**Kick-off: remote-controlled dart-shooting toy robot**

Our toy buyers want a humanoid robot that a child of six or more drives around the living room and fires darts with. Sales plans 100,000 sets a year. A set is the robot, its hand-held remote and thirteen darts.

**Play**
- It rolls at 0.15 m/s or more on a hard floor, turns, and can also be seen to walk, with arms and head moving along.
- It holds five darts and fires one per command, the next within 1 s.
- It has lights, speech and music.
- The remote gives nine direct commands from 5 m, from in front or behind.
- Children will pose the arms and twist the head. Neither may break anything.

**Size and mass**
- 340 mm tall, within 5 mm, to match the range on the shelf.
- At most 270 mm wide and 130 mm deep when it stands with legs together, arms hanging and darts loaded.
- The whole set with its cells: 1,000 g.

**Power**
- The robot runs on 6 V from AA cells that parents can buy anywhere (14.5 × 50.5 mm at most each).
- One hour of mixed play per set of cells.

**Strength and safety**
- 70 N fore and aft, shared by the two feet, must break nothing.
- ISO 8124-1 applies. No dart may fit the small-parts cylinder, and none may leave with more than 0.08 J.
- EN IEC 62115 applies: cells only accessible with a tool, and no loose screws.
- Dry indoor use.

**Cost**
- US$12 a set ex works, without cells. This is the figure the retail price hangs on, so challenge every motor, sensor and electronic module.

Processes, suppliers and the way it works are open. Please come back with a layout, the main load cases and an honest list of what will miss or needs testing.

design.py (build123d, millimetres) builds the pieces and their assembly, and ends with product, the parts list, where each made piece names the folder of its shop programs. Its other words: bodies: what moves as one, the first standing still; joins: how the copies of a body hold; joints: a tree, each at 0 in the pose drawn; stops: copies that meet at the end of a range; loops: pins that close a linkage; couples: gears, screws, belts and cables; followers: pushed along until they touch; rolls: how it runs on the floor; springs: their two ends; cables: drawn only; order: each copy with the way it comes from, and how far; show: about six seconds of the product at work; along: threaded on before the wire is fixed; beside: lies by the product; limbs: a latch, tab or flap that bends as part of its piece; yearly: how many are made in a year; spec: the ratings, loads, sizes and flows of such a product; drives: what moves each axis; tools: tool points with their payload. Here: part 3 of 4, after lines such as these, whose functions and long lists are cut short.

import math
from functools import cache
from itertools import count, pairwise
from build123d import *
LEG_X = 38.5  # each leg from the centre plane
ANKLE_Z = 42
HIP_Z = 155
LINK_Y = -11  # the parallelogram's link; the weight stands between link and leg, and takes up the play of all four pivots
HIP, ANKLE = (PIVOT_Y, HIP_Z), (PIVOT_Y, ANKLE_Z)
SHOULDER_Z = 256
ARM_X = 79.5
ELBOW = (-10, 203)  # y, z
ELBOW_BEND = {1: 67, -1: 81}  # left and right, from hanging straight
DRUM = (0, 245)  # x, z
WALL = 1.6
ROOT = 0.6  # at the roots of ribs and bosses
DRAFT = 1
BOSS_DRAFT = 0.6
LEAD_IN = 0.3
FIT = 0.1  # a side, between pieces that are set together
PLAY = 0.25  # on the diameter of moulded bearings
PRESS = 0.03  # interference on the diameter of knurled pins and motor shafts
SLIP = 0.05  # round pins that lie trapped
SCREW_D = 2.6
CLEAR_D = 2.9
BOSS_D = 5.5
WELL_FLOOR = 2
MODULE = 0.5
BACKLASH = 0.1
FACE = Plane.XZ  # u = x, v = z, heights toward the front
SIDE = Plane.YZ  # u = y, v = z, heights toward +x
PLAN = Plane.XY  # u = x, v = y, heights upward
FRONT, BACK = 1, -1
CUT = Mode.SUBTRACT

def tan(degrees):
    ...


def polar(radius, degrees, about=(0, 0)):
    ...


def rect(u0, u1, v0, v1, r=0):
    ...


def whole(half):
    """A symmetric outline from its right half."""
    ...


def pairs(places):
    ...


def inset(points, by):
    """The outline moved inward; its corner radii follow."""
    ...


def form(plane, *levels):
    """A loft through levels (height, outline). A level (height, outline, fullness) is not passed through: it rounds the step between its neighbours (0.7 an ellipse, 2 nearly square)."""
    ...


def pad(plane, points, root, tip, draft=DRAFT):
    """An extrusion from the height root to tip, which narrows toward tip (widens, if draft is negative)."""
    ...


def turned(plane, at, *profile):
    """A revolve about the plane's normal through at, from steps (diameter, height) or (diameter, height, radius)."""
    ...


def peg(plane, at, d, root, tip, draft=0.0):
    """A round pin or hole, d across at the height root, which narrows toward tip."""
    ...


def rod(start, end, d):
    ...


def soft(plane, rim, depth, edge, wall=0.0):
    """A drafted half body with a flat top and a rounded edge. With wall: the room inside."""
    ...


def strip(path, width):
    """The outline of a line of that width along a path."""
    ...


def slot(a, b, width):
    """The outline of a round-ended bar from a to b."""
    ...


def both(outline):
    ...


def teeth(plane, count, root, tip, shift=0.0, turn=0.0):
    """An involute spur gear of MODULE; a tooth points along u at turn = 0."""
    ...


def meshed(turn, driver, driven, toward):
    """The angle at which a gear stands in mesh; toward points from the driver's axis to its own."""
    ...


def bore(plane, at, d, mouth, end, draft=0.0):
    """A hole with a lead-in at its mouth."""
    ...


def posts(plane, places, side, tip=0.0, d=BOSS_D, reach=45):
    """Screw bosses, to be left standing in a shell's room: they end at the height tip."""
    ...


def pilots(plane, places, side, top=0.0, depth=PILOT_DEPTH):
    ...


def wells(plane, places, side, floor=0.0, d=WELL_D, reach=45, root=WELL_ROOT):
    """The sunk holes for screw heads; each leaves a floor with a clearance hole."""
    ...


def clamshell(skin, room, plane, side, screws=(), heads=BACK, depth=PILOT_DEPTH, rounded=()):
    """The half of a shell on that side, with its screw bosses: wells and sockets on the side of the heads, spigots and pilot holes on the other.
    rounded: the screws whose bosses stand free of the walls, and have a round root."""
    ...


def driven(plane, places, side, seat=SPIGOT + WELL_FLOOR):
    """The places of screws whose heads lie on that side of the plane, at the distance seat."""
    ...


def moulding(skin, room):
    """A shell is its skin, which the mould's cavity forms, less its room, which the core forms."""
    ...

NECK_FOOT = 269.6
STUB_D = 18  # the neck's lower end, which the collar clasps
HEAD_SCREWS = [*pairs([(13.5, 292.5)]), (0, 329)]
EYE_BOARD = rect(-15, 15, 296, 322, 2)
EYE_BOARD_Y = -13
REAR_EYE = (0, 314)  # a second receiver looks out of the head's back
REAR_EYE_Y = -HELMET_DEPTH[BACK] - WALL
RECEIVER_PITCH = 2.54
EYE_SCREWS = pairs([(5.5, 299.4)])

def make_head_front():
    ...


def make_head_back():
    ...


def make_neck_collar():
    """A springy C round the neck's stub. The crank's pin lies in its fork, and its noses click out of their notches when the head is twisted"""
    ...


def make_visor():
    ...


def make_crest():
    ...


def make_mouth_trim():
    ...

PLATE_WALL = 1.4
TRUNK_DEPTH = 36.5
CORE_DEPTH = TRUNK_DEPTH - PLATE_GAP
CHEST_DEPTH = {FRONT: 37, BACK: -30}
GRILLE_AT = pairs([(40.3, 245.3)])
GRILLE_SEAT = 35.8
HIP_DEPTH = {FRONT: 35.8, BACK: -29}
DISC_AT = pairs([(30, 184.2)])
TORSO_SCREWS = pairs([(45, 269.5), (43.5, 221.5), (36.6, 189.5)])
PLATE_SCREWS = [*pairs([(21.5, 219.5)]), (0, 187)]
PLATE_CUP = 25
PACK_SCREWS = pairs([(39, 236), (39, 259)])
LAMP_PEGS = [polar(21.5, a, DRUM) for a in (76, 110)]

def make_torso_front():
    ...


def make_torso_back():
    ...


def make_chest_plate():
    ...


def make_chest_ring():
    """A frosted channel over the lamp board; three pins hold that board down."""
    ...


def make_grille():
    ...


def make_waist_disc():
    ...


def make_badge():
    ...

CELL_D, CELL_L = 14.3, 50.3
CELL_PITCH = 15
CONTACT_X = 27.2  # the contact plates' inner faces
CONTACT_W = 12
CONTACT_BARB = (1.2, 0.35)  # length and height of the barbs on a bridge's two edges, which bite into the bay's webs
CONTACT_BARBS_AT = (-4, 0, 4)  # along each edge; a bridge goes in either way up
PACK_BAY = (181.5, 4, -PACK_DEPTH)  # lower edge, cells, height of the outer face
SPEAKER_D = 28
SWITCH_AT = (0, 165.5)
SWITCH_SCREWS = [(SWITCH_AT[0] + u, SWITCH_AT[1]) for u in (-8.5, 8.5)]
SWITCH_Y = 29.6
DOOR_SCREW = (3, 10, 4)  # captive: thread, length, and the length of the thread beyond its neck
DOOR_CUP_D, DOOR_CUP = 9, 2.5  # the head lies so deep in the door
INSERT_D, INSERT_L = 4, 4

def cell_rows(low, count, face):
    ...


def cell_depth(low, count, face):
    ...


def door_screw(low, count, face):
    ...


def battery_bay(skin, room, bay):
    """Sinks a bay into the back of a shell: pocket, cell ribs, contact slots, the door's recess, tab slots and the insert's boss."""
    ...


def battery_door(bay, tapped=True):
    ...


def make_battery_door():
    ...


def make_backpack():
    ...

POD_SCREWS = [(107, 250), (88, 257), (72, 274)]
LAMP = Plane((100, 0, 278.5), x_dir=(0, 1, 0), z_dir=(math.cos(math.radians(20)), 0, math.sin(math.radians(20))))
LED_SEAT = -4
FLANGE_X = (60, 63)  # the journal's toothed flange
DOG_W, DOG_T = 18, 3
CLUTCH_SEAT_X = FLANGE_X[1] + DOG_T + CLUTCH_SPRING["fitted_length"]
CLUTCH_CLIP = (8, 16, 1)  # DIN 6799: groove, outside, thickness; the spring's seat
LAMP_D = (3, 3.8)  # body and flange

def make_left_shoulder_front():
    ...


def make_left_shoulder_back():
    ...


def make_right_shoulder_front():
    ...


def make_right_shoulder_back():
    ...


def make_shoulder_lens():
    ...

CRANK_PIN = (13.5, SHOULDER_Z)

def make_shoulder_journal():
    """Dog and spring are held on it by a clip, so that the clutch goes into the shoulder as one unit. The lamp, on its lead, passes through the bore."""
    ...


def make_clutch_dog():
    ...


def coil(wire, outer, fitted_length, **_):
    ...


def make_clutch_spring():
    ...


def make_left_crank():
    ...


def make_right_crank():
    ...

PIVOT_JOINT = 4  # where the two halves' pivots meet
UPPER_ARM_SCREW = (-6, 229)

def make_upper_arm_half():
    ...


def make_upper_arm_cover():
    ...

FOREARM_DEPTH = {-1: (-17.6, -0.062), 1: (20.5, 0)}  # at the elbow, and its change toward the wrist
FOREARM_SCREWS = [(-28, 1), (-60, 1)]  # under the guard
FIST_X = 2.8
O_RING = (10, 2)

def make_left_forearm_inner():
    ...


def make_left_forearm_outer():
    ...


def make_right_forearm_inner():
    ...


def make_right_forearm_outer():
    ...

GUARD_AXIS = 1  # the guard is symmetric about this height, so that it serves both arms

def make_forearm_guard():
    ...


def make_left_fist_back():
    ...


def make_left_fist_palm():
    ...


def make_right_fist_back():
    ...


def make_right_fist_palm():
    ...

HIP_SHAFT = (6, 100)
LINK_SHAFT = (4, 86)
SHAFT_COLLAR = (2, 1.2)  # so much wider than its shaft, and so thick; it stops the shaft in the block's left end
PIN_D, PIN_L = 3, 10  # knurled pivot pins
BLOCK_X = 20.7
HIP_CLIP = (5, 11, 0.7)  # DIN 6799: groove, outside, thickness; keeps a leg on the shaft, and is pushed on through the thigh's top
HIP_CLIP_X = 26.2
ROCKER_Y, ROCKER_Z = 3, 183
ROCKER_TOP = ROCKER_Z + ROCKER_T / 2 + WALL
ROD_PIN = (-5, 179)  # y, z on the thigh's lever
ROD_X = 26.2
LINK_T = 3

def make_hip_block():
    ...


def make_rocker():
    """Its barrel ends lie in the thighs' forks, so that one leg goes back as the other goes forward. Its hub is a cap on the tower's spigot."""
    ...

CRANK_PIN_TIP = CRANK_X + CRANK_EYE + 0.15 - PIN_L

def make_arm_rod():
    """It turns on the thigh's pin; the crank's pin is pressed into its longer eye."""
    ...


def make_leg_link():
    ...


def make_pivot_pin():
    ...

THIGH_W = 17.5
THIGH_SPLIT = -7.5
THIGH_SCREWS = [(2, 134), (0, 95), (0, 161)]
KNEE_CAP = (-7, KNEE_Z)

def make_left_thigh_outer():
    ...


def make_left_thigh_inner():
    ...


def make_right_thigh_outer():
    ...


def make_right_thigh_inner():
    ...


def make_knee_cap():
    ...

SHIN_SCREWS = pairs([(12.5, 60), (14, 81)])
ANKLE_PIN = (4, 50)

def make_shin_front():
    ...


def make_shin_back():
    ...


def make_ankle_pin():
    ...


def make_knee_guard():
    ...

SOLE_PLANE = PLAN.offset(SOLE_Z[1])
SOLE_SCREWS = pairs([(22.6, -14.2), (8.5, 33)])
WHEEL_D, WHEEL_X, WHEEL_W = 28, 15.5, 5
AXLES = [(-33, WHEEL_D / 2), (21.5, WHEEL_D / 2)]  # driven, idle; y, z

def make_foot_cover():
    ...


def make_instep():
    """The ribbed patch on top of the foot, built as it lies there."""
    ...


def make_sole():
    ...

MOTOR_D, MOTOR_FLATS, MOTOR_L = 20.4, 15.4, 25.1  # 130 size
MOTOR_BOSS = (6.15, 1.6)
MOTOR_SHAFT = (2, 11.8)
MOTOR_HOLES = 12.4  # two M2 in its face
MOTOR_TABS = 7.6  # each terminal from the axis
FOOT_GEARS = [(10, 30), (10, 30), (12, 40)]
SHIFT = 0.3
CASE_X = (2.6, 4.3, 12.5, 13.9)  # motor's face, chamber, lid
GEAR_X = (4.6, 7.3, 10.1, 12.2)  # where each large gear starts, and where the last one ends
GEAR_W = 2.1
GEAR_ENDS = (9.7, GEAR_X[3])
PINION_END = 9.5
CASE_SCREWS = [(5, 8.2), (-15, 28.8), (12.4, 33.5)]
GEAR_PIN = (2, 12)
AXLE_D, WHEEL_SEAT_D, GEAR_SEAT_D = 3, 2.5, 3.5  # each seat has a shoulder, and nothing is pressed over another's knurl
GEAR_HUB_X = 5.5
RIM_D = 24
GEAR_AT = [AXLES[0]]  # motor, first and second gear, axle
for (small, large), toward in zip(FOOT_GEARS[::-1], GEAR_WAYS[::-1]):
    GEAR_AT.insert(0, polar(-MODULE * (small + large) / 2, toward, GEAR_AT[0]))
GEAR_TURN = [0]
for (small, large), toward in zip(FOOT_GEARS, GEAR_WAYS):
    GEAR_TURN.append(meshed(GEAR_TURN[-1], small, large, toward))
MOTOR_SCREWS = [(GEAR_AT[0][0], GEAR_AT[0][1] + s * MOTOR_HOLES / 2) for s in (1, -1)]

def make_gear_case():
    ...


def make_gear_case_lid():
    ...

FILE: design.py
def make_pinion():
    with BuildPart() as gear:
        add(teeth(SIDE, FOOT_GEARS[0][0], GEAR_X[0] - 0.1, PINION_END, SHIFT))
        add(bore(SIDE, (0, 0), MOTOR_SHAFT[0] - PRESS, GEAR_X[0] - 0.1, 12), mode=CUT)
    return gear.part


def compound_gear(stage):
    start, end = GEAR_X[stage], GEAR_ENDS[stage]
    with BuildPart() as gear:
        add([teeth(SIDE, FOOT_GEARS[stage][1], start, start + GEAR_W, -SHIFT), teeth(SIDE, FOOT_GEARS[stage + 1][0], start + GEAR_W, end, SHIFT)])
        add(bore(SIDE, (0, 0), GEAR_PIN[0] + 0.15, start, end), mode=CUT)
    return gear.part


def make_first_gear():
    return compound_gear(0)


def make_second_gear():
    return compound_gear(1)


def make_axle_gear():
    with BuildPart() as gear:
        add([teeth(SIDE, FOOT_GEARS[2][1], GEAR_X[2], GEAR_X[3], -SHIFT), peg(SIDE, (0, 0), 7, GEAR_X[2], GEAR_HUB_X, DRAFT)])
        add(bore(SIDE, (0, 0), GEAR_SEAT_D - PRESS, GEAR_HUB_X, 14), mode=CUT)
    return gear.part


def wheel(d, flange):
    with BuildPart() as disc:
        add(turned(SIDE, (0, 0), *([(d + 2, 0), (d + 2, 0.8), (d, 0.8), (d - 0.1, WHEEL_W - 0.3)] if flange else [(d - 0.8, 0), (d, 0.6), (d - 0.1, WHEEL_W - 0.5)]), (d - 0.8, WHEEL_W)))
        add(peg(SIDE, (0, 0), d - 3.4, WHEEL_W, 1.8, 2) - peg(SIDE, (0, 0), 7, WHEEL_W, 1, -2), mode=CUT)
        add(bore(SIDE, (0, 0), WHEEL_SEAT_D - PRESS, 0, WHEEL_W), mode=CUT)
    return disc.part


def make_drive_wheel():
    return wheel(RIM_D, True)


def make_idler_wheel():
    return wheel(WHEEL_D, False)


def make_tyre():
    with BuildPart() as tyre:
        add(turned(SIDE, (0, 0), (WHEEL_D - 0.8, 0.8), (WHEEL_D, 1.4), (WHEEL_D, WHEEL_W - 0.6), (WHEEL_D - 0.8, WHEEL_W)))
        add(peg(SIDE, (0, 0), RIM_D - 0.6, 0, 6), mode=CUT)  # stretched on
    return tyre.part


AXLE_END = WHEEL_X + WHEEL_W
AXLE_PROFILE = [(WHEEL_SEAT_D - 0.5, -AXLE_END), (WHEEL_SEAT_D, 0.25 - AXLE_END), (WHEEL_SEAT_D, -WHEEL_X - 0.25), (AXLE_D, -WHEEL_X), (AXLE_D, GEAR_X[0]), (5, GEAR_X[0]), (5, GEAR_HUB_X),
                (GEAR_SEAT_D, GEAR_HUB_X), (GEAR_SEAT_D, GEAR_X[3] - 0.4), (AXLE_D, GEAR_X[3]), (AXLE_D, WHEEL_X), (WHEEL_SEAT_D, WHEEL_X + 0.25), (WHEEL_SEAT_D, AXLE_END - 0.25), (WHEEL_SEAT_D - 0.5, AXLE_END)]
HIP_GROOVES = [sorted((hand * HIP_CLIP_X, hand * (HIP_CLIP_X + HIP_CLIP[2] + 0.05))) for hand in (1, -1)]


def collared(d, length):
    """The profile of a shaft of the hip block."""
    wide, seat = d + SHAFT_COLLAR[0], BLOCK_X - SHAFT_COLLAR[1] - FIT
    return [(d - 1, -length / 2), (d, 0.8 - length / 2), (d, seat), (wide, seat), (wide, BLOCK_X - FIT), (d, BLOCK_X - FIT), (d, length / 2 - 0.8), (d - 1, length / 2)]


def shaft(profile):
    with BuildPart() as steel:
        add(turned(SIDE, (0, 0), *profile))
    return steel.part


def make_axle():
    return shaft(AXLE_PROFILE)


def make_hip_shaft():
    with BuildPart() as steel:
        add(shaft(collared(*HIP_SHAFT)))
        add([peg(SIDE, (0, 0), 8, *span) - peg(SIDE, (0, 0), HIP_CLIP[0], *span) for span in HIP_GROOVES], mode=CUT)
    return steel.part


def make_link_shaft():
    return shaft(collared(*LINK_SHAFT))


# ---------------------------------------------------------------- darts, along z from the nose
DART_L = 60  # however it lies, it stands out of the small-parts cylinder of ISO 8124-1
DART_SHOULDER, NECK_OF_DART, TAIL_D = 43, 2.8, 5.2
HOOK = 0.24  # the shoulder is hollowed by 11 degrees, so that the spring draws the latch in as much as it prises it out
DART_SHAFT = [(2.6, 6), (4.6, 8), (4.6, 9.6), (3, 9.6), (3, 13.6), (5.7, 14), (5.7, 38), (NECK_OF_DART, 39.8), (NECK_OF_DART, DART_SHOULDER + HOOK), (TAIL_D, DART_SHOULDER),
              (TAIL_D, DART_L - 0.5), (TAIL_D - 0.8, DART_L)]
TIP_D, TIP_L, TIP_WIDEST = 9.6, 16.2, 10


def make_dart_shaft():
    with BuildPart() as dart:
        add(turned(PLAN, (0, 0), *DART_SHAFT))
    return dart.part


@cache
def dart_tip_skin():
    with BuildPart() as tip:
        with BuildSketch(Plane.XZ):
            with BuildLine():
                Bezier((0, 0), (2.4, 0), (TIP_D / 2, 6), (TIP_D / 2, TIP_WIDEST))
                Bezier((TIP_D / 2, TIP_WIDEST), (TIP_D / 2, 14), (3.4, TIP_L))
                Polyline((3.4, TIP_L), (0, TIP_L), (0, 0))
            make_face()
        revolve(axis=Axis.Z)
        fin = [(3.6, 6.2, 0), (5.7, 8.4, 1), (5.7, 11.6, 0.8), (3.6, 14.8, 0)]
        add([pad(FACE, fin, -0.5, 0.5, 0).rotate(Axis.Z, 90 * k) for k in range(4)])
    return tip.part


def make_dart_tip():
    return moulding(dart_tip_skin(), make_dart_shaft())


# ---------------------------------------------------------------- launcher: a drum of five sprung bores, turned 150:1 past a cam; only its face shows
BORES = 5
BORE_CIRCLE = 10.5
FIRST_BORE = 31  # degrees, seen from the front
DRUM_D = 32
DRUM_FACE = 44.6  # heights toward the front, from the torso's parting
DRUM_SKIRT = 32
DRUM_END = -3.5
LATCH_WHEEL_END = 12.9
DART_NOSE = DRUM_FACE + TIP_L + 0.7  # a dart can be pushed 0.7 past its catch
DART_TAIL = DART_NOSE - DART_L
STROKE = 12
PLUNGER_D, PLUNGER_T = 6.6, 2
DART_SPRING = dict(wire=0.4, outer=5.5, active_coils=12.5, free_length=26.5, fitted_length=8.5)  # 0.15 N/mm, 2.7 N loaded
SPRING_SEAT = DART_TAIL - PLUNGER_T - DART_SPRING["fitted_length"]
LATCH_ARM = (14.5, 16.5)  # radii of a latch at its root
LATCH_REACH = BORE_CIRCLE + NECK_OF_DART / 2 + 0.05  # its tooth stands 1.15 behind the dart's shoulder, and 0.8 with all play taken up
LATCH_FINGER = (17.15, 18.9)  # the cam passes under this
LATCH_CATCH = DART_NOSE - DART_SHOULDER
CAM_END = LATCH_CATCH + 3.5
LATCH_TIP = CAM_END + 3.5
CAM_AT = 67  # the cam's crest, between two bores as drawn
CAM_LIFT = 2.3  # 1.8 at the tooth; takes 4.5 N, and 42 mN m at the drum
WORM_GEARS = (30, 17, 85)  # worm wheel, its pinion, drum gear
WORM_D = 6
GEAR_T = 3
WORM_WHEEL_WAY = -63
WORM_WHEEL = polar(MODULE * (WORM_GEARS[1] + WORM_GEARS[2]) / 2, WORM_WHEEL_WAY, DRUM)
WORM_Y = 8.6  # the housing parts here
WORM_Z = WORM_WHEEL[1] - MODULE * WORM_GEARS[0] / 2 - WORM_D / 2 - 0.2
WORM_L = 10
LAUNCHER_MOTOR_X = 3
WORM_X = LAUNCHER_MOTOR_X + MOTOR_BOSS[1] + 0.3
HOUSING = FACE.offset(-WORM_Y)
HOUSING_R = 24
HOUSING_FRONT = 32.8
THRUST_LUG = (20.2, 6, WALL)  # from the drum's axis, width, thickness: the drum's gear runs against two lugs, and cannot slide forward
THRUST_PLAY = 0.2
NECK_RAILS = (4.4, 5.8)  # from the centre plane: the neck's stub stands and turns on two rails on top of the housing
SHUT_OFF = 3  # degrees
NOSE_D = 35.4
MAIN_BOARD_Y = 19.5  # on two posts of the lid; its parts and sockets face the back, and are plugged before the backpack goes on
MAIN_SCREWS = pairs([(14, 259)])
PIN_FOOT = 8.4  # the worm wheel's pin stands this deep in the housing
PIN_LAND = 2.6  # the worm's pocket ends so far below the pin, whose seat in the lid is closed all round
LAUNCHER_EAR_Y = WORM_Y - WALL
LAUNCHER_SCREWS = pairs([(19.5, 264), (13, 194.6)])  # the arm rods' eyes pass outside the upper ears
BORE_AT = [polar(BORE_CIRCLE, 360 * k / BORES) for k in range(BORES)]


def round_drum(shape):
    return [shape.rotate(Axis.Y, -360 * k / BORES) for k in range(BORES)]


@cache
def drum_forms():
    skirt = DRUM_SKIRT
    tubes = [peg(FACE, at, d, DRUM_FACE - 1, DRUM_END, 0.52) for at, d in [((0, 0), 7.6), *[(at, 10.2) for at in BORE_AT]]]
    tubes += round_drum(pad(FACE, rect(2, 7, -1.1, 1.1), DRUM_FACE - 1, DRUM_END, 0.52))  # webs
    with BuildPart() as skin:
        add(turned(FACE, (0, 0), (DRUM_D, skirt), (DRUM_D - 0.3, DRUM_FACE - 0.6), (DRUM_D - 1.4, DRUM_FACE)))
        add(tubes)
        add(peg(FACE, (0, 0), 4.9, DRUM_FACE, 6.6, BOSS_DRAFT), mode=CUT)
        add([bore(FACE, at, 6.3, DRUM_FACE, DART_TAIL + STROKE, 0.52) for at in BORE_AT], mode=CUT)
    with BuildPart() as room:
        add(peg(FACE, (0, 0), DRUM_D - 2.8, skirt, DRUM_FACE - WALL, DRAFT))  # pockets between the tubes
        add(tubes, mode=CUT)
        add([peg(FACE, at, PLUNGER_D + 0.75, DRUM_END, DART_TAIL + STROKE, 0.52) for at in BORE_AT])  # the plunger stops at the step
        add(round_drum(pad(FACE, rect(11.3, 16.6, -2.4, 2.4), DRUM_END, CAM_END, 0.52)))  # slots for the latches
        add(pilots(FACE, [(0, 0)], FRONT, DRUM_END, 8.6))
    return skin.part, room.part


def make_drum():
    return moulding(*drum_forms())

@cache
def latch_wheel_forms():
    """The drum's back: its gear, its rear journal, a cup for each spring, and five springy latches, each with a hooked tooth for a dart's neck."""
    back, floor, rim = DRUM_END - GEAR_T, SPRING_SEAT - 1.1, BORE_CIRCLE + TAIL_D / 2
    (inner, outer), (under, over), brow = LATCH_ARM, LATCH_FINGER, LATCH_CATCH + 2.8
    arm = form(FACE, (DRUM_END, rect(inner - 0.4, outer + 0.4, -2, 2)), (brow, rect(inner - 0.4, outer + 0.4, -1.75, 1.75)))
    hook = [(LATCH_REACH, LATCH_CATCH - HOOK + 0.04), (rim, LATCH_CATCH + 0.01), (inner, LATCH_CATCH + 0.01), (inner, brow), (LATCH_REACH + 1.4, brow), (LATCH_REACH, LATCH_CATCH + 0.5)]
    tooth = pad(PLAN, [(r, -h) for r, h in hook], -1, 1, 0)
    finger = pad(FACE, rect(under, over, -1.5, 1.5), brow, LATCH_TIP, 0) + pad(FACE, rect(outer, over, -1.5, 1.5), LATCH_CATCH, brow, 0)
    cup = peg(FACE, BORE_AT[0], 9.4, back, floor, DRAFT) & peg(FACE, (0, 0), 2 * inner - 0.6, back, floor, DRAFT)
    with BuildPart() as skin:
        add([teeth(FACE, WORM_GEARS[2], back, DRUM_END), *round_drum(arm), *round_drum(tooth), *round_drum(finger), *round_drum(cup)])
        add(turned(FACE, (0, 0), (12, back), (11.8, back - 3.8), (9, back - 3.8), (9, 0.4 - LATCH_WHEEL_END), (8.4, -LATCH_WHEEL_END)))
        add([peg(FACE, polar(10.6, 36 + 360 * k / BORES), 3.6, DRUM_END, DRUM_END + 3, DRAFT) for k in range(BORES)])  # pegs between the drum's tubes centre it, and carry the torque
        add([bore(FACE, at, DART_SPRING["outer"] + 0.7, DRUM_END, SPRING_SEAT, DRAFT) for at in BORE_AT], mode=CUT)
        add(wells(FACE, [(0, 0)], BACK, DRUM_END), mode=CUT)
    windows = [form(FACE, (floor, rect(LATCH_REACH - 0.4, inner + 0.08, -2.5, 2.5)), (LATCH_CATCH + 0.01, rect(LATCH_REACH - 0.1, inner - 0.2, -2.1, 2.1))) - tooth,
               form(FACE, (back, rect(outer - 0.05, over + 0.4, -2.5, 2.5)), (LATCH_CATCH, rect(outer + 0.2, over + 0.1, -2.1, 2.1)))]  # cores pass here to form tooth and finger
    return skin.part, Compound([turn for window in windows for turn in round_drum(window)])


def make_latch_wheel():
    return moulding(*latch_wheel_forms())


def make_plunger():
    with BuildPart() as plunger:
        add(turned(PLAN, (0, 0), (PLUNGER_D, 0), (PLUNGER_D - 0.1, PLUNGER_T), (4.2, PLUNGER_T), (4, PLUNGER_T + 4.6), (3.2, PLUNGER_T + 5)))
        add(peg(PLAN, (0, 0), 2.1, PLUNGER_T + 5, 1.6, DRAFT), mode=CUT)
        add(peg(PLAN, (0, 0), 3.1, 0, 0.3, 20), mode=CUT)  # clears the gate's stub on the dart's tail
    return plunger.part


def make_dart_spring():
    return coil(**DART_SPRING)


def make_worm():
    lead, root, crest = math.pi * MODULE, WORM_D / 2 - 1.25 * MODULE, WORM_D / 2 + 0.9 * MODULE
    gap = lambda r: (lead / 2 + BACKLASH) / 2 + (r - WORM_D / 2) * tan(20)
    groove = Face(Wire.make_polygon([(r, 0, s * gap(r)) for r, s in ((root, -1), (crest + 0.1, -1), (crest + 0.1, 1), (root, 1))]))
    turn = Solid.sweep(groove, Wire([Edge.make_helix(lead, lead, WORM_D / 2)]), is_frenet=True)
    with BuildPart() as worm:
        add(turned(PLAN, (0, 0), (2 * root + 0.3, 0), (2 * crest, 0.7), (2 * crest, WORM_L - 0.7), (2 * root + 0.3, WORM_L)))
        for k in range(-1, 7):
            add(Pos(0, 0, k * lead) * turn, mode=CUT)
        add(worm_core(), mode=CUT)
    return worm.part


def worm_core():
    return turned(PLAN, (0, 0), (2.5, -20), (2.5, 0), (MOTOR_SHAFT[0] - PRESS, LEAD_IN), (MOTOR_SHAFT[0] - PRESS, WORM_L))


def make_worm_wheel():
    with BuildPart() as gear:
        add([teeth(FACE, WORM_GEARS[0], -WORM_Y - GEAR_T / 2, -WORM_Y + GEAR_T / 2), teeth(FACE, WORM_GEARS[1], -WORM_Y + GEAR_T / 2, DRUM_END + 0.4)])
        add(bore(FACE, (0, 0), GEAR_PIN[0] + 0.15, -WORM_Y - GEAR_T / 2, 0), mode=CUT)
    return gear.part


@cache
def housing_forms(side):
    front = side == FRONT
    plane, wall = HOUSING, 1.5
    cradle = rect(LAUNCHER_MOTOR_X - MOTOR_L - FIT, LAUNCHER_MOTOR_X + FIT, WORM_Z - MOTOR_D / 2 - FIT, WORM_Z + MOTOR_D / 2 + FIT, 0.5)
    gears = rect(WORM_X - 0.4, WORM_X + WORM_L + 1.2, WORM_Z - 4.4, WORM_WHEEL[1] - PIN_LAND, 0.5)
    tube = HOUSING_FRONT + WORM_Y if front else 3.7
    (reach, wide, thick), thrust = THRUST_LUG, DRUM_END + THRUST_PLAY
    lugs = both(rect(reach, HOUSING_R + 1, DRUM[1] - wide / 2, DRUM[1] + wide / 2))
    windows = [pad(FACE, lug, thrust + thick, HOUSING_FRONT + 0.1, -SHUT_OFF) for lug in lugs]  # the cavity passes here to form the lugs, and the latches' way stays free
    with BuildPart() as skin:
        add([peg(plane, DRUM, 2 * HOUSING_R, 0, side * tube, BOSS_DRAFT), pad(plane, inset(cradle, -wall), 0, side * (MOTOR_FLATS / 2 + wall))])
        add([pad(plane, inset(gears, -wall), 0, side * (8 if front else 5.6)), peg(plane, WORM_WHEEL, 20.4, 0, side * (9.6 if front else 5.5), DRAFT)])
        add([pad(plane, slot(at, (at[0] * 0.8, at[1] + (-4 if at[1] > DRUM[1] else 12)), 7.6), 0, side * WALL, 0) for at in LAUNCHER_SCREWS])
        if front:
            add(turned(FACE, DRUM, (NOSE_D + 2, HOUSING_FRONT - 1), (NOSE_D + 2, HOUSING_FRONT), (NOSE_D, HOUSING_FRONT, 0.5), (NOSE_D, CORE_DEPTH - 0.4), (NOSE_D - 0.6, CORE_DEPTH - 0.1)))
            add([pad(plane, rail, 0, WORM_Y + STUB_D / 2, BOSS_DRAFT) for rail in both(rect(*NECK_RAILS, DRUM[1], NECK_FOOT - FIT))])
            add(windows, mode=CUT)
        else:
            foot = -WORM_Y - tube
            add([turned(FACE, at, (BOSS_D, -MAIN_BOARD_Y), (BOSS_D + 0.15, foot, ROOT), (BOSS_D + 2, foot), (BOSS_D + 2, foot + 0.5)) for at in MAIN_SCREWS])
            add(pilots(FACE, MAIN_SCREWS, FRONT, -MAIN_BOARD_Y), mode=CUT)
        add([peg(plane, at, CLEAR_D, 0, side * 3) for at in LAUNCHER_SCREWS], mode=CUT)
    with BuildPart() as room:
        chamber, deep, flat = 2 * (HOUSING_R - wall), tube - wall - 0.2 * (not front), MOTOR_FLATS / 2 + 0.05
        trough = pad(SIDE, rect(WORM_Y - flat, WORM_Y + flat, cradle[0][1], cradle[2][1], wall), -40, 40, 0)  # round corners beside the motor's can
        add([turned(plane, DRUM, (chamber, 0), (chamber - 2 * deep * tan(BOSS_DRAFT), side * deep, wall / 2)), pad(plane, cradle, 0, side * flat, BOSS_DRAFT) & trough])
        add([soft(plane, gears, side * 4, ROOT), turned(plane, WORM_WHEEL, (17.2, 0), (17 if front else 17.1, side * (5.8 if front else 1.8), ROOT))])
        add(bore(plane, WORM_WHEEL, GEAR_PIN[0] + SLIP, *((5.8, PIN_FOOT + SLIP) if front else (-1.8, PIN_FOOT - GEAR_PIN[1] - SLIP))))
        add(pad(plane, whole([(11, WORM_Z + 6), (11, WORM_Z + 16)]), 0, side * (5.6 if front else 1.7), BOSS_DRAFT))  # joins the three chambers
        add(rod((cradle[0][0] - 3, WORM_Y, WORM_Z), (WORM_X, WORM_Y, WORM_Z), MOTOR_BOSS[0] + FIT))
        add([pad(plane, rect(cradle[0][0] - 3, cradle[0][0] + 1, WORM_Z + s * MOTOR_TABS - 1.2, WORM_Z + s * MOTOR_TABS + 1.2), 0, side * 2, 0) for s in (1, -1)])
        if front:
            add([peg(FACE, DRUM, DRUM_D + PLAY + 0.2, 29, 36, BOSS_DRAFT), pad(plane, rect(-11, LAUNCHER_MOTOR_X, WORM_Z + 8, WORM_Z + 16), 0, MOTOR_FLATS / 2, BOSS_DRAFT)])
            ramp = [(-29, -0.25), (-17, CAM_LIFT / 2 - 0.1), (-5, CAM_LIFT), (5, CAM_LIFT), (17, CAM_LIFT / 2 - 0.1), (29, -0.25)]
            cam = [polar(LATCH_FINGER[0] + lift, CAM_AT + a, DRUM) for a, lift in ramp] + [polar(DRUM_D / 2 + 0.3, CAM_AT + a, DRUM) for a in (29, 21, 13, 4, -4, -13, -21, -29)]
            add(pad(FACE, cam, CAM_END, HOUSING_FRONT - wall + 0.1, -BOSS_DRAFT), mode=CUT)
            add([*windows, *[pad(FACE, lug, thrust + thick, thrust) for lug in lugs]], mode=CUT)
        else:
            add(bore(plane, DRUM, 9 + PLAY, -2, -5))
    return skin.part, room.part


def make_launcher_housing():
    return moulding(*housing_forms(FRONT))


def make_launcher_lid():
    return moulding(*housing_forms(BACK))


# ---------------------------------------------------------------- remote, standing on its feet and facing -y
REMOTE = whole([(18, 1, 7), (30.8, 14.6, 12), (36.4, 39, 90), (38.2, 66, 90), (37.2, 95, 30), (31.4, 108.6, 14), (17, 116.8, 40), (0, 119.6, 60)])
REMOTE_DEPTH = {FRONT: 11, BACK: -22}
PANEL = whole([(13.4, 8.4, 1.5), (23.4, 19, 3), (28.4, 52, 60), (28.8, 65.6, 1.5), (24.2, 71, 1.5), (24.2, 81, 1.5), (28, 86, 1.5), (26.2, 99, 6), (20, 105.4, 8), (0, 109.4, 60)])
PANEL_Z = (8.6, 10)
FIRE_KEY = ((0, 88), 27)
KEYS = [key for outline in (rect(3.2, 21.6, 55.4, 65.6, 1.4), [(3.2, 43.2, 1.4), (20.2, 43.2, 1.4), (21.4, 52.6, 1.4), (3.2, 52.6, 1.4)],
                            [(3.2, 27, 1.4), (17, 27, 1.4), (18.8, 35.8, 1.4), (3.2, 35.8, 1.4)], [(3.2, 13, 1), (13.2, 17.6, 1.4), (15.2, 24.6, 1.4), (3.2, 24.6, 1.4)]) for key in both(outline)]
KEY_AT = [FIRE_KEY[0], *[(sum(p[0] for p in key) / 4, sum(p[1] for p in key) / 4) for key in KEYS]]
MAT = whole([(14, 10.4, 2), (21.6, 22, 4), (24.4, 55, 20), (24.4, 68, 3), (16, 76, 3), (16, 103.6, 8)])
REMOTE_BOARD = whole([(14, 9.6, 2), (21.6, 22, 4), (22, 34, 4), (31.6, 62, 4), (31.6, 83, 3), (23, 90, 3), (23, 98, 4), (14, 108, 3)])
REMOTE_BOARD_H = 4.8  # its front
REMOTE_SCREWS = pairs([(29, 94), (25.6, 27)])
REMOTE_BOARD_SCREWS = pairs([(27.4, 76)])
REMOTE_PROPS = pairs([(9, 25.8), (9, 97)])  # posts of the back, under the keys
REMOTE_BAY = (44, 2, REMOTE_DEPTH[BACK])
AERIAL_X = -21.6
EMITTER_Z = 113.6
PILL = (4, 0.5)
KEY_TRAVEL = 0.8
SKIRT_FLARE, SKIRT_T = 1, 0.6  # both measured along the board


@cache
def remote_forms(side):
    front, depth = side == FRONT, REMOTE_DEPTH[side]
    body = lambda wall: soft(FACE, REMOTE, depth, 5 if front else 4, wall)
    with BuildPart() as skin:
        add(body(0))
        add(turned(PLAN, (AERIAL_X, 0), (19, 104), (15.4, 118.6), (12.8, 119.2), (12.4, 121.4), (10.8, 121.8), (9, 136.4), (7.6, 137.2)))  # dummy aerial
        add(pad(FACE, strip([(12, 115), (14.6, 120.4), (25.6, 120.4), (31, 114.6), (31, 106)], 4), 0, side * 2.2, 10))  # loop for a strap
        bumps = [form(FACE, (0, bump), (side * 9, inset(bump, 0.3)), (side * 12, inset(bump, 2))) for bump in both([(31, 73, 2), (36, 69, 2), (40.2, 72, 2), (40.2, 84, 2), (36.6, 88, 2), (31, 84.6, 2)])]
        feet = [pad(FACE, foot, 0, side * (5 if front else 17), BOSS_DRAFT) for foot in both([(12.6, 2.6, 0), (14, 0, 0.6), (18.4, 0, 1.4), (21, 5, 0)])]
        corners = [pad(FACE, lower, 0, side * 5.4, 6) for lower in both([(22.6, 8, 0.6), (24.6, 6.2, 1), (30.4, 11.6, 1), (28.4, 15, 0.6)])]
        corners += [pad(FACE, upper, 0, side * 6.4, 6) for upper in both([(32, 96, 1), (38.2, 94.6, 1), (37.4, 103, 1.5), (33, 106.4, 1)])]
        grip = [(31.9, 17.6), (33.4, 24), (34.8, 30.4), (36, 36.8), (36.8, 43.2), (37.3, 49.6), (37.7, 56)]
        add(bumps + feet + corners + [pad(FACE, rib, 0, side * 4.6, 4) for x, z in grip for rib in both(rect(x - 3, x + 0.5, z, z + 3.6, 0.6))])
        add(pad(FACE, slot((AERIAL_X, 127.4), (AERIAL_X, 135), 1.8), side * 4, side * 7, 0), mode=CUT)  # flute
        if front:
            add([pad(FACE, rect(x - 1.5, x + 1.5, 0.3, 2.4, 0.5), 0, 5) for x in (-8, -4, 0, 4, 8)])  # ridges between the feet
            add(form(FACE, (depth - 1, inset(PANEL, -4.4)), (depth + 1.6, inset(PANEL, -3))))  # frame
            add(form(FACE, (PANEL_Z[0], inset(PANEL, -FIT)), (PANEL_Z[1] + 0.4, inset(PANEL, -0.15)), (depth + 1.7, inset(PANEL, -1.3))), mode=CUT)
            add([pad(FACE, slot((x, 74.6), (x, 81.4), 3), 11, 13, 20) for x in (-35.8, 35.8)])
    with BuildPart() as room:
        add([body(WALL), turned(PLAN, (AERIAL_X, 0), (15, 102), (11.8, 117), (7.4, 120.6), (5.8, 135.4))])
        add(pad(FACE, rect(-4.6, 4.6, EMITTER_Z - 1.1, EMITTER_Z + 2.1), 0, side * 25, -BOSS_DRAFT), mode=CUT)  # holds the emitter by its flange
        add(turned(PLAN, (0, 0), (5.1, 110), (5.1, EMITTER_Z - 0.05), (6, EMITTER_Z - 0.05), (6, EMITTER_Z + 1.1), (5.1, EMITTER_Z + 1.1), (5.1, 125)))
        if front:
            add(pad(FACE, inset(PANEL, -1.6), PANEL_Z[0] - PLATE_WALL, 14, -DRAFT), mode=CUT)
            add([peg(FACE, FIRE_KEY[0], FIRE_KEY[1] + 1.2, 5, 10), *[pad(FACE, inset(key, -0.6), 5, 10, 0) for key in KEYS]])
            add(posts(FACE, REMOTE_BOARD_SCREWS, FRONT, REMOTE_BOARD_H, 5.2), mode=CUT)
            add(pilots(FACE, REMOTE_BOARD_SCREWS, FRONT, REMOTE_BOARD_H, 5.6))
        else:
            add(posts(FACE, REMOTE_PROPS, BACK, 0, 3), mode=CUT)
    outer, inner = clamshell(skin.part, room.part, FACE, side, REMOTE_SCREWS)
    if front:
        return outer, inner
    return battery_bay(outer + [peg(FACE, at, 3, 0, REMOTE_BOARD_H - BOARD_T, DRAFT) for at in REMOTE_PROPS], inner, REMOTE_BAY)


def make_remote_front():
    return moulding(*remote_forms(FRONT))


def make_remote_back():
    return moulding(*remote_forms(BACK))


def make_remote_door():
    return battery_door(REMOTE_BAY)


def make_faceplate():
    low, high = PANEL_Z
    with BuildPart() as plate:
        add(pad(FACE, PANEL, low, high, 0))
        petals = [[(1.6, 104.6), (11.6, 104.6), (20.6, 88.6), (1.6, 88.6)], [(5, 86.6), (20.2, 86.6), (13.6, 71.4), (7, 71.4)], [(21.8, 34), (24.8, 31), (27.6, 56), (24.4, 53)]]
        add([pad(FACE, outline, high, high + 0.6, 25) for petal in petals for outline in both(petal)])
        add([peg(FACE, at, 1.2, high, high + 1) for at in pairs([(24.9, 45.4), (25.3, 48.6), (25.6, 51.8)])])
        add([pad(FACE, rect(-12.6, 12.6, 38, 39.6), high, high + 0.5, 0), pad(FACE, rect(-2, 2, 39, 41.6), high, high + 0.7, 0)])
        add([pad(FACE, line, high - 0.3, high + 1, 0) for line in both(rect(13, 21.4, 39.2, 39.7))], mode=CUT)
        add([peg(FACE, FIRE_KEY[0], FIRE_KEY[1] + 0.6, low, 12), *[pad(FACE, inset(key, -0.3), low, 12, 0) for key in KEYS]], mode=CUT)
    return plate.part


@cache
def key_mat_forms():
    """Nine hollow keys on one silicone mat. Each stands on a sloping skirt, 0.55 thick and 2.7 long, which buckles under about 2 N and brings its carbon pill onto the board."""
    low, clamped, top = REMOTE_BOARD_H, PANEL_Z[0] - PLATE_WALL, PANEL_Z[1] + 2
    (at, d), pill = FIRE_KEY, REMOTE_BOARD_H + KEY_TRAVEL + PILL[1]
    foot, head = low + 0.8, low + 3.3
    outside = [(foot, SKIRT_FLARE), (head, 0)]  # heights, and how far the skirt stands outside its key
    inside = [(low, SKIRT_FLARE - SKIRT_T + 0.1), (foot, SKIRT_FLARE - SKIRT_T), (head, -SKIRT_T), (head + 0.1, -1.1)]
    with BuildPart() as skin:
        add(pad(FACE, MAT, low, clamped, 0))
        add([peg(FACE, at, d + 2 * SKIRT_FLARE + 0.8, foot, clamped), *[pad(FACE, inset(key, -SKIRT_FLARE - 0.5), foot, clamped, 0) for key in KEYS]], mode=CUT)
        add(turned(FACE, at, *[(d + 2 * out, h) for h, out in outside], (d - 0.3, top), (d - 2.4, top + 0.9), (0, top + 1.5)))
        add([form(FACE, *[(h, inset(key, -out)) for h, out in outside], (top - 0.5, inset(key, 0.15)), (top, inset(key, 0.7))) for key in KEYS])
    with BuildPart() as room:
        add(turned(FACE, at, *[(d + 2 * out, h) for h, out in inside], (d - 3, top - 1)))
        add([form(FACE, *[(h, inset(key, -out)) for h, out in inside], (top - 1.6, inset(key, 1.25))) for key in KEYS])
        add([pad(FACE, vent, low, low + 0.2, 0) for vent in both(rect(5.5, 6.5, 9, at[1]))])  # lets the air out
        add([peg(FACE, p, PILL[0], pill, top, -2) for p in KEY_AT], mode=CUT)
    return skin.part, room.part


def make_key_mat():
    return moulding(*key_mat_forms())


# ---------------------------------------------------------------- circuit boards (bare; each lies in its own x-y plane, parts on top)
BOARD_T = 1.2
LAMP_BOARD_D = (37.4, 49.4)
PLUG_PITCH = 2
PLUG_H = 6
MAIN_BOARD = rect(-29, 29, 245.5, 274, 1.5)
MAIN_PLANE = Plane((0, MAIN_BOARD_Y, 0), x_dir=(-1, 0, 0), z_dir=(0, 1, 0))
# The middle of each socket on the main board, and of each row of holes for soldered leads
SOCKETS = {"left lamp": (-23, 249.4), "left motor": (-16, 249.4), "supply": (-8.1, 249.4), "launcher motor": (7.4, 249.4), "right motor": (15.2, 249.4), "right lamp": (23, 249.4),
           "ring": (-22, 270.4), "head": (13, 270.4), "speaker": (23.4, 270.4)}
# Each kind of two-pole lead has a plug of its own, so that none fits where it would do harm: JST EH for the cells, ZH for the lamps, a three-way ZH with its middle empty for the launcher's motor, Molex PicoBlade for the speaker, and JST PH for the rest
SOCKET_PITCH = dict.fromkeys(SOCKETS, PLUG_PITCH) | {"supply": 2.5, "left lamp": 1.5, "right lamp": 1.5, "launcher motor": 1.5, "speaker": 1.25}
EYE_HOLES = (0, 304.6)
REAR_EYE_HOLES = (0, 318.6)
CELL_HOLES = [(18, 51.5), (18, 66.5)]
EMITTER_HOLES = (0, 103)


def board(outline, holes):
    with BuildPart() as laminate:
        add(pad(PLAN, outline, 0, BOARD_T, 0))
        add([peg(PLAN, at, CLEAR_D, 0, BOARD_T) for at in holes], mode=CUT)
    return laminate.part


def make_main_board():
    return board(MAIN_BOARD, MAIN_SCREWS)


def make_eye_board():
    return board(EYE_BOARD, EYE_SCREWS)


def make_remote_board():
    return board(REMOTE_BOARD, REMOTE_BOARD_SCREWS)


def make_lamp_board():
    with BuildPart() as laminate:
        add(peg(PLAN, DRUM, LAMP_BOARD_D[1], 0, BOARD_T))
        add([peg(PLAN, DRUM, LAMP_BOARD_D[0], 0, BOARD_T), *[peg(PLAN, at, 2, 0, BOARD_T) for at in LAMP_PEGS]], mode=CUT)
    return laminate.part


# ---------------------------------------------------------------- bought parts
def pan_screw(d, length, head, high, point=0.8):
    with BuildPart() as screw:
        add(turned(PLAN, (0, 0), (d * (1 - point), -length), (d, d * point - length), (d, 0), (head, 0), (head, high * 0.58), (head * 0.67, high)))
        with Locations((0, 0, high)):  # cross recess
            Box(head * 0.55, d * 0.22, high, mode=CUT)
            Box(d * 0.22, head * 0.55, high, mode=CUT)
    return screw.part


def make_screw():
    return pan_screw(SCREW_D, 8, 4.9, 2.16)


def make_long_screw():
    return pan_screw(SCREW_D, 10, 4.9, 2.16)


def make_short_screw():
    return pan_screw(SCREW_D, 6, 4.9, 2.16)


def make_motor_screw():
    return pan_screw(2, 4, 4, 1.6, 0.15)


def make_door_screw():
    d, length, thread = DOOR_SCREW
    with BuildPart() as screw:
        add(pan_screw(d, length, 5.6, 2.4, 0.12))
        add(peg(PLAN, (0, 0), d + 1, 0, thread - length) - peg(PLAN, (0, 0), 2.2, 0, thread - length), mode=CUT)
    return screw.part


def make_door_insert():
    with BuildPart() as insert:
        add(peg(PLAN, (0, 0), INSERT_D, 0, -INSERT_L))
        add(peg(PLAN, (0, 0), DOOR_SCREW[0], 0, -INSERT_L), mode=CUT)
    return insert.part


def make_rear_receiver():
    """Its face lies on z = 0, the lens points to +z, and the cropped legs to -y."""
    with BuildPart() as receiver:
        add(pad(PLAN, rect(-2.5, 2.5, -4.3, 2.65), -2.8, 0, 0))
        add(Rot(0, 0, 37) * Solid.make_sphere(2, angle1=0))
        with Locations(*[(k * RECEIVER_PITCH, -5.8, -1.4) for k in (-1, 0, 1)]):
            Box(0.5, 3, 0.4)
    return receiver.part


def make_motor():
    """Its face lies on z = 0, and its flats face y."""
    with BuildPart() as motor:
        with BuildSketch():
            Circle(MOTOR_D / 2)
            Rectangle(MOTOR_D, MOTOR_FLATS, mode=Mode.INTERSECT)
        extrude(amount=-MOTOR_L)
        fillet(motor.faces().sort_by(Axis.Z)[-1].edges(), 0.8)
        add(peg(PLAN, (0, 0), MOTOR_BOSS[0], -MOTOR_L - 2.1, MOTOR_BOSS[1]))
        with Locations((MOTOR_TABS, 0, -MOTOR_L - 1.4), (-MOTOR_TABS, 0, -MOTOR_L - 1.4)):
            Box(0.4, 2, 2.8)
        add([peg(PLAN, (0, 0), MOTOR_SHAFT[0] + 0.04, 2, -4), *[peg(PLAN, (s * MOTOR_HOLES / 2, 0), 2, 0, -3.4) for s in (1, -1)]], mode=CUT)
    return motor.part


def make_motor_shaft():
    with BuildPart() as rotor:
        add(turned(PLAN, (0, 0), (MOTOR_SHAFT[0], -3.9), (MOTOR_SHAFT[0], MOTOR_SHAFT[1] - 0.2), (MOTOR_SHAFT[0] - 0.4, MOTOR_SHAFT[1])))
    return rotor.part


def dowel(d, length):
    with BuildPart() as pin:
        Cylinder(d / 2, length, align=(Align.CENTER, Align.CENTER, Align.MIN))
        chamfer(pin.edges().filter_by(GeomType.CIRCLE), d / 10)
    return pin.part


def make_gear_pin():
    return dowel(*GEAR_PIN)


def e_clip(groove, outside, thick):
    """It lies on z = 0, and its mouth is toward +x."""
    with BuildPart() as clip:
        with BuildSketch():
            Circle(outside / 2)
            Circle(groove / 2, mode=CUT)
            Polygon((0, 0.42 * groove), (groove / 2, 0.42 * groove), (outside, 0.7 * groove), (outside, -0.7 * groove), (groove / 2, -0.42 * groove), (0, -0.42 * groove), align=None, mode=CUT)
        extrude(amount=thick)
    return clip.part


def make_hip_clip():
    return e_clip(*HIP_CLIP)


def make_clutch_clip():
    return e_clip(*CLUTCH_CLIP)


def make_contact_pill():
    with BuildPart() as pill:
        add(peg(FACE, (0, 0), PILL[0], 0, PILL[1]))
    return pill.part


def make_friction_ring():
    with BuildPart() as seal:
        Torus((O_RING[0] + O_RING[1]) / 2, O_RING[1] / 2)
    return seal.part


def led(d, flange, high, pitch):
    with BuildPart() as lamp:
        add(turned(PLAN, (0, 0), (flange, 0), (flange, 1), (d, 1), (d, high)))
        with Locations((0, 0, high)):
            Sphere(d / 2)
        with Locations((pitch / 2, 0, -2), (-pitch / 2, 0, -2)):
            Box(0.5, 0.5, 4)
    return lamp.part


def make_shoulder_lamp():
    return led(*LAMP_D, 3.66, 2.5)


def make_emitter():
    return led(5, 5.8, 6.1, 2.5)


def make_cell():
    with BuildPart() as cell:
        add(turned(PLAN, (0, 0), (13.5, 0), (CELL_D, 0.5), (CELL_D, 48.6), (13.5, 49.1), (5.1, 49.1), (5.1, CELL_L)))
    return cell.part


def contact(poles, tab=False):
    """A plated plate for the +x end of a bay, about its first cell's axis; poles: a spring (-) or a button (+) for each cell."""
    span = CELL_PITCH * (len(poles) - 1)
    with BuildPart() as plate:
        add(pad(SIDE, rect(-CELL_D / 2 - 0.1, CELL_D / 2 + 0.1, -CONTACT_W / 2, span + CONTACT_W / 2, 1), CONTACT_X, CONTACT_X + 0.6, 0))
        for k, pole in enumerate(poles):
            at = (0, k * CELL_PITCH)
            if pole == "-":  # conical spring, pressed nearly flat
                add(turned(SIDE, at, (8, CONTACT_X), (5, CELL_L / 2)) - turned(SIDE, at, (6.8, CONTACT_X), (3.8, CELL_L / 2)))
            else:
                add(turned(SIDE, at, (6, CONTACT_X), (4, CELL_L / 2)))
        if tab:
            add(pad(SIDE, rect(-CELL_D / 2 - 5, 0, -1.4, 1.4), CONTACT_X, CONTACT_X + 0.6, 0))
        else:  # no soldered lead holds it in its slot
            long, high = CONTACT_BARB
            barbs = [[(y - long / 2, edge), (y + long / 2, edge), (y, edge + out)] for y in CONTACT_BARBS_AT for edge, out in ((-CONTACT_W / 2, -high), (span + CONTACT_W / 2, high))]
            add([pad(SIDE, barb, CONTACT_X, CONTACT_X + 0.6, 0) for barb in barbs])
    return plate.part


def make_bridge_contact():
    return contact("+-")


def make_plus_contact():
    return contact("+", True)


def make_minus_contact():
    return contact("-", True)


def make_speaker():
    """Its rim lies on z = 0, and the sound goes to +z."""
    with BuildPart() as speaker:
        add(turned(PLAN, (0, 0), (SPEAKER_D, 0), (SPEAKER_D, -1.1), (23.4, -1.1), (22, -3.1), (13.5, -3.1), (13.5, -4.6), (12.6, -5)))
        add(turned(PLAN, (0, 0), (24, 0), (22, -0.6), (9, -2), (0, -1.2)), mode=CUT)
        with Locations((0, -9, -3.3)):
            Box(5, 3.4, 0.6)  # solder pads
    return speaker.part


SWITCH_TRAVEL = 4


def make_switch_body():
    """Its ears lie on z = 0, and the lever points to +z."""
    with BuildPart() as body:
        add([pad(PLAN, rect(-11.4, 11.4, -3.2, 3.2, 1.5), -0.6, 0, 0), pad(PLAN, rect(-5.6, 5.6, -3.2, 3.2), -3, 4, 0)])
        with Locations((-3.6, 0, -4.5), (0, 0, -4.5), (3.6, 0, -4.5)):
            Box(1.2, 0.4, 3)
        add([pad(PLAN, rect(-2 - SWITCH_TRAVEL / 2, 2 + SWITCH_TRAVEL / 2, -1.6, 1.6), 1, 4, 0), *[peg(PLAN, (u, 0), CLEAR_D, -1, 1) for u, _ in SWITCH_SCREWS]], mode=CUT)
    return body.part


def make_switch_lever():
    with BuildPart() as lever:
        add(pad(PLAN, rect(SWITCH_TRAVEL / 2 - 2, SWITCH_TRAVEL / 2 + 2, -1.5, 1.5), 1.05, 10, 0))
    return lever.part


# ---------------------------------------------------------------- places
HANDS = (1, -1)  # left, right
HOME = Location()
ALONG_X = Rot(0, 90, 0)  # lays a part's z along +x
LEG = {hand: Pos(hand * LEG_X, 0, 0) for hand in HANDS}
UPPER = {hand: Pos(hand * ARM_X, 0, 0) for hand in HANDS}
FORE = {hand: Pos(hand * ARM_X, *ELBOW) * Rot(90 - ELBOW_BEND[hand], 0, 0) for hand in HANDS}
FIST = {hand: FORE[hand] * Pos(hand * FIST_X, 0, 0) for hand in HANDS}
TURNED = {1: HOME, -1: Rot(0, 0, 180)}  # the same piece on the other side
FLIPPED = {1: HOME, -1: Rot(0, 180, 0)}
AXLE_OF_ARMS = Pos(0, 0, SHOULDER_Z)
LAMPS = {hand: TURNED[hand] * LAMP.location for hand in HANDS}
ROD_SLANT = math.degrees(math.atan2(CRANK_PIN[1] - ROD_PIN[1], CRANK_PIN[0] - ROD_PIN[0]))
DRUM_AT = Pos(DRUM[0], 0, DRUM[1]) * Rot(0, -FIRST_BORE, 0)
BORE_LINES = [DRUM_AT * FACE.location * Pos(*at) * Rot(180, 0, 0) for at in BORE_AT]  # z runs back along each bore
WORM_WHEEL_TURN = meshed(FIRST_BORE, WORM_GEARS[2], WORM_GEARS[1], WORM_WHEEL_WAY)
WORM_TURN = 180 - 360 * (WORM_WHEEL[0] - WORM_X) / (math.pi * MODULE) - (WORM_WHEEL_TURN + 90) * WORM_GEARS[0]
REMOTE_AT = Pos(-99, -87, 0) * Rot(0, 0, 15)
DART_TILT = 2.55  # a spare dart lies on its tip and its tail
SPARE_DARTS = [Pos(120, -62 + 19 * k, TIP_D / 2 + 0.46) * Rot(0, 0, 11) * Rot(0, 90 + DART_TILT, 0) * Rot(0, 0, 45) for k in range(8)]
DARTS = [line * Pos(0, 0, -DART_NOSE) for line in BORE_LINES] + SPARE_DARTS
MOTORS = [LEG[hand] * Pos(CASE_X[0], *GEAR_AT[0]) * ALONG_X for hand in HANDS] + [Pos(LAUNCHER_MOTOR_X, WORM_Y, WORM_Z) * ALONG_X]
GEARS = [[LEG[hand] * Pos(0, *at) * Rot(turn, 0, 0) for hand in HANDS] for at, turn in zip(GEAR_AT, GEAR_TURN)]
WHEELS = [[LEG[hand] * Pos(0, *at) * TURNED[side] * Pos(WHEEL_X, 0, 0) for hand in HANDS for side in HANDS] for at in AXLES]
BAYS = [(HOME, PACK_BAY), (REMOTE_AT, REMOTE_BAY)]
CELL_ROWS = [[place * Pos(0, cell_depth(*bay), z) for z in cell_rows(*bay)] for place, bay in BAYS]
DOOR_SCREWS = [place * driven(FACE, [door_screw(*bay)], BACK, -bay[2] - DOOR_CUP)[0] for place, bay in BAYS]
SWITCH = Pos(SWITCH_AT[0], SWITCH_Y, SWITCH_AT[1]) * Rot(-90, 0, 0)

# Screws, in the groups in which they are driven
SCREWS = {
    "head": driven(FACE, HEAD_SCREWS, BACK),
    "torso": driven(FACE, TORSO_SCREWS, BACK),
    "chest plate": driven(FACE.offset(PLATE_CUP), PLATE_SCREWS, BACK, 0),
    "backpack": driven(FACE, PACK_SCREWS, BACK, WELL_FLOOR - CHEST_DEPTH[BACK]),
    "main board": driven(FACE, MAIN_SCREWS, BACK, MAIN_BOARD_Y + BOARD_T),
    "eye board": driven(FACE, EYE_SCREWS, BACK, EYE_BOARD_Y),
    "remote": [REMOTE_AT * place for place in driven(FACE, REMOTE_SCREWS, BACK)],
}
for hand in HANDS:
    SCREWS["shoulder", hand] = driven(FACE, [(hand * x, z) for x, z in POD_SCREWS], BACK)
    SCREWS["upper arm", hand] = [UPPER[hand] * place for place in driven(SIDE, [UPPER_ARM_SCREW], 1) + driven(SIDE, [ELBOW], 1, PIVOT_JOINT + WELL_FLOOR)]
    SCREWS["forearm", hand] = [FORE[hand] * place for place in driven(SIDE, FOREARM_SCREWS, hand)]
    SCREWS["thigh", hand] = [LEG[hand] * place for place in driven(SIDE.offset(hand * THIGH_SPLIT), THIGH_SCREWS, -hand)]
    SCREWS["shin", hand] = [LEG[hand] * place for place in driven(FACE, SHIN_SCREWS, BACK)]
    SCREWS["sole", hand] = [LEG[hand] * place for place in driven(SOLE_PLANE, SOLE_SCREWS, -1)]
    SCREWS["gear case", hand] = [LEG[hand] * place for place in driven(SIDE, CASE_SCREWS, 1, CASE_X[3])]
LONG_SCREWS = {"launcher": driven(HOUSING, LAUNCHER_SCREWS, BACK, WALL), "drum": [DRUM_AT * place for place in driven(FACE, [(0, 0)], BACK, WELL_FLOOR - DRUM_END)]}
SHORT_SCREWS = {
    "switch": driven(FACE, SWITCH_SCREWS, FRONT, 0.6 - SWITCH_Y),
    "remote board": [REMOTE_AT * place for place in driven(FACE, REMOTE_BOARD_SCREWS, BACK, BOARD_T - REMOTE_BOARD_H)],
}

if __name__ == "__main__":
    def copies(piece, places):
        return [place * piece for place in places]

    def each(groups):
        return [place for group in groups.values() for place in group]

    assembly = Compound(children=[
        HOME * make_torso_front(),  # Torso front-1
        HOME * make_torso_back(),  # Torso back-1
        HOME * make_chest_plate(),  # Chest plate-1
        HOME * make_backpack(),  # Backpack-1
        HOME * make_battery_door(),  # Battery door-1
        HOME * make_chest_ring(),  # Chest ring-1
        *copies(make_grille(), [Pos(x, -GRILLE_SEAT, z) for x, z in GRILLE_AT]),  # Grille
        *copies(make_waist_disc(), [Pos(x, -HIP_DEPTH[FRONT] - 0.5, z) * Rot(0, math.copysign(45, -x), 0) for x, z in DISC_AT]),  # Waist disc
        Pos(0, -TRUNK_DEPTH, 0) * make_badge(),  # Badge-1
        HOME * make_head_front(),  # Head front-1
        HOME * make_head_back(),  # Head back-1

        Pos(REAR_EYE[0], REAR_EYE_Y, REAR_EYE[1]) * Rot(0, 0, 180) * FACE.location * make_rear_receiver(),  # Rear receiver-1
        HOME * make_neck_collar(),  # Neck collar-1
        HOME * make_visor(),  # Visor-1
        HOME * make_crest(),  # Crest-1
        HOME * make_mouth_trim(),  # Mouth trim-1
        HOME * make_left_shoulder_front(),  # Left shoulder front-1
        HOME * make_left_shoulder_back(),  # Left shoulder back-1
        HOME * make_right_shoulder_front(),  # Right shoulder front-1
        HOME * make_right_shoulder_back(),  # Right shoulder back-1
        *copies(make_shoulder_lens(), LAMPS.values()),  # Shoulder lens
        *copies(make_shoulder_lamp(), [place * Pos(0, 0, LED_SEAT) for place in LAMPS.values()]),  # Shoulder lamp
        *copies(make_shoulder_journal(), [AXLE_OF_ARMS * TURNED[hand] for hand in HANDS]),  # Shoulder journal
        *copies(make_clutch_dog(), [AXLE_OF_ARMS * TURNED[hand] for hand in HANDS]),  # Clutch dog
        *copies(make_clutch_spring(), [AXLE_OF_ARMS * TURNED[hand] * Pos(FLANGE_X[1] + DOG_T, 0, 0) * ALONG_X for hand in HANDS]),  # Clutch spring
        *copies(make_clutch_clip(), [AXLE_OF_ARMS * TURNED[hand] * Pos(CLUTCH_SEAT_X, 0, 0) * ALONG_X for hand in HANDS]),  # Clutch clip
        AXLE_OF_ARMS * make_left_crank(),  # Left crank-1
        AXLE_OF_ARMS * FLIPPED[-1] * make_right_crank(),  # Right crank-1
        *copies(make_upper_arm_half(), UPPER.values()),  # Upper arm half
        *copies(make_upper_arm_cover(), UPPER.values()),  # Upper arm cover
        *copies(make_friction_ring(), [place * ALONG_X for place in FORE.values()]),  # Friction ring
        FORE[1] * make_left_forearm_inner(),  # Left forearm inner-1
        FORE[1] * make_left_forearm_outer(),  # Left forearm outer-1
        FORE[-1] * make_right_forearm_inner(),  # Right forearm inner-1
        FORE[-1] * make_right_forearm_outer(),  # Right forearm outer-1
        *copies(make_forearm_guard(), [FORE[hand] * Pos(hand * FOREARM_DEPTH[1][0], 0, GUARD_AXIS) * FLIPPED[hand] for hand in HANDS]),  # Forearm guard
        FIST[1] * make_left_fist_back(),  # Left fist back-1
        FIST[1] * make_left_fist_palm(),  # Left fist palm-1
        FIST[-1] * make_right_fist_back(),  # Right fist back-1
        FIST[-1] * make_right_fist_palm(),  # Right fist palm-1
        HOME * make_hip_block(),  # Hip block-1
        Pos(0, *HIP) * make_hip_shaft(),  # Hip shaft-1
        *copies(make_hip_clip(), [Pos(0, *HIP) * TURNED[hand] * Pos(HIP_CLIP_X + 0.02, 0, 0) * ALONG_X for hand in HANDS]),  # Hip clip
        Pos(0, LINK_Y, HIP_Z) * make_link_shaft(),  # Link shaft-1
        Pos(0, ROCKER_Y, ROCKER_Z) * make_rocker(),  # Rocker-1
        *copies(make_arm_rod(), [Pos(hand * ROD_X, *ROD_PIN) * Rot(ROD_SLANT, 0, 0) * FLIPPED[hand] for hand in HANDS]),  # Arm rod
        *copies(make_leg_link(), [LEG[hand] * Pos(0, LINK_Y, 0) * TURNED[hand] for hand in HANDS]),  # Leg link
        *copies(make_pivot_pin(), [*[place * Pos(-LINK_T / 2 - 0.15, LINK_Y, ANKLE_Z) * Rot(0, -90, 0) for place in LEG.values()],
                                   *[Pos(hand * x, *at) * Rot(0, hand * 90, 0) for x, at in ((ROD_X + LINK_T + 0.15, ROD_PIN), (CRANK_PIN_TIP + PIN_L, CRANK_PIN)) for hand in HANDS],
                                   Pos(0, ROCKER_Y, ROCKER_TOP + 0.15)]),  # Pivot pin
        LEG[1] * make_left_thigh_outer(),  # Left thigh outer-1
        LEG[1] * make_left_thigh_inner(),  # Left thigh inner-1
        LEG[-1] * make_right_thigh_outer(),  # Right thigh outer-1
        LEG[-1] * make_right_thigh_inner(),  # Right thigh inner-1
        *copies(make_knee_cap(), [place * Pos(0, *KNEE_CAP) * TURNED[side] * Pos(THIGH_W, 0, 0) for place in LEG.values() for side in HANDS]),  # Knee cap
        *copies(make_shin_front(), LEG.values()),  # Shin front
        *copies(make_shin_back(), LEG.values()),  # Shin back
        *copies(make_knee_guard(), LEG.values()),  # Knee guard
        *copies(make_ankle_pin(), [place * Pos(-ANKLE_PIN[1] / 2, *ANKLE) * Rot(0, -90, 0) for place in LEG.values()]),  # Ankle pin
        *copies(make_foot_cover(), LEG.values()),  # Foot cover
        *copies(make_instep(), LEG.values()),  # Instep
        *copies(make_sole(), LEG.values()),  # Sole
        *copies(make_gear_case(), LEG.values()),  # Gear case
        *copies(make_gear_case_lid(), LEG.values()),  # Gear case lid
        *copies(make_motor(), MOTORS),  # Motor
        *copies(make_motor_shaft(), MOTORS),  # Motor shaft
        *copies(make_motor_screw(), [leg * place for leg in LEG.values() for place in driven(SIDE, MOTOR_SCREWS, 1, CASE_X[1])]),  # Motor screw
        *copies(make_pinion(), GEARS[0]),  # Pinion
        *copies(make_first_gear(), GEARS[1]),  # First gear
        *copies(make_second_gear(), GEARS[2]),  # Second gear
        *copies(make_axle_gear(), GEARS[3]),  # Axle gear
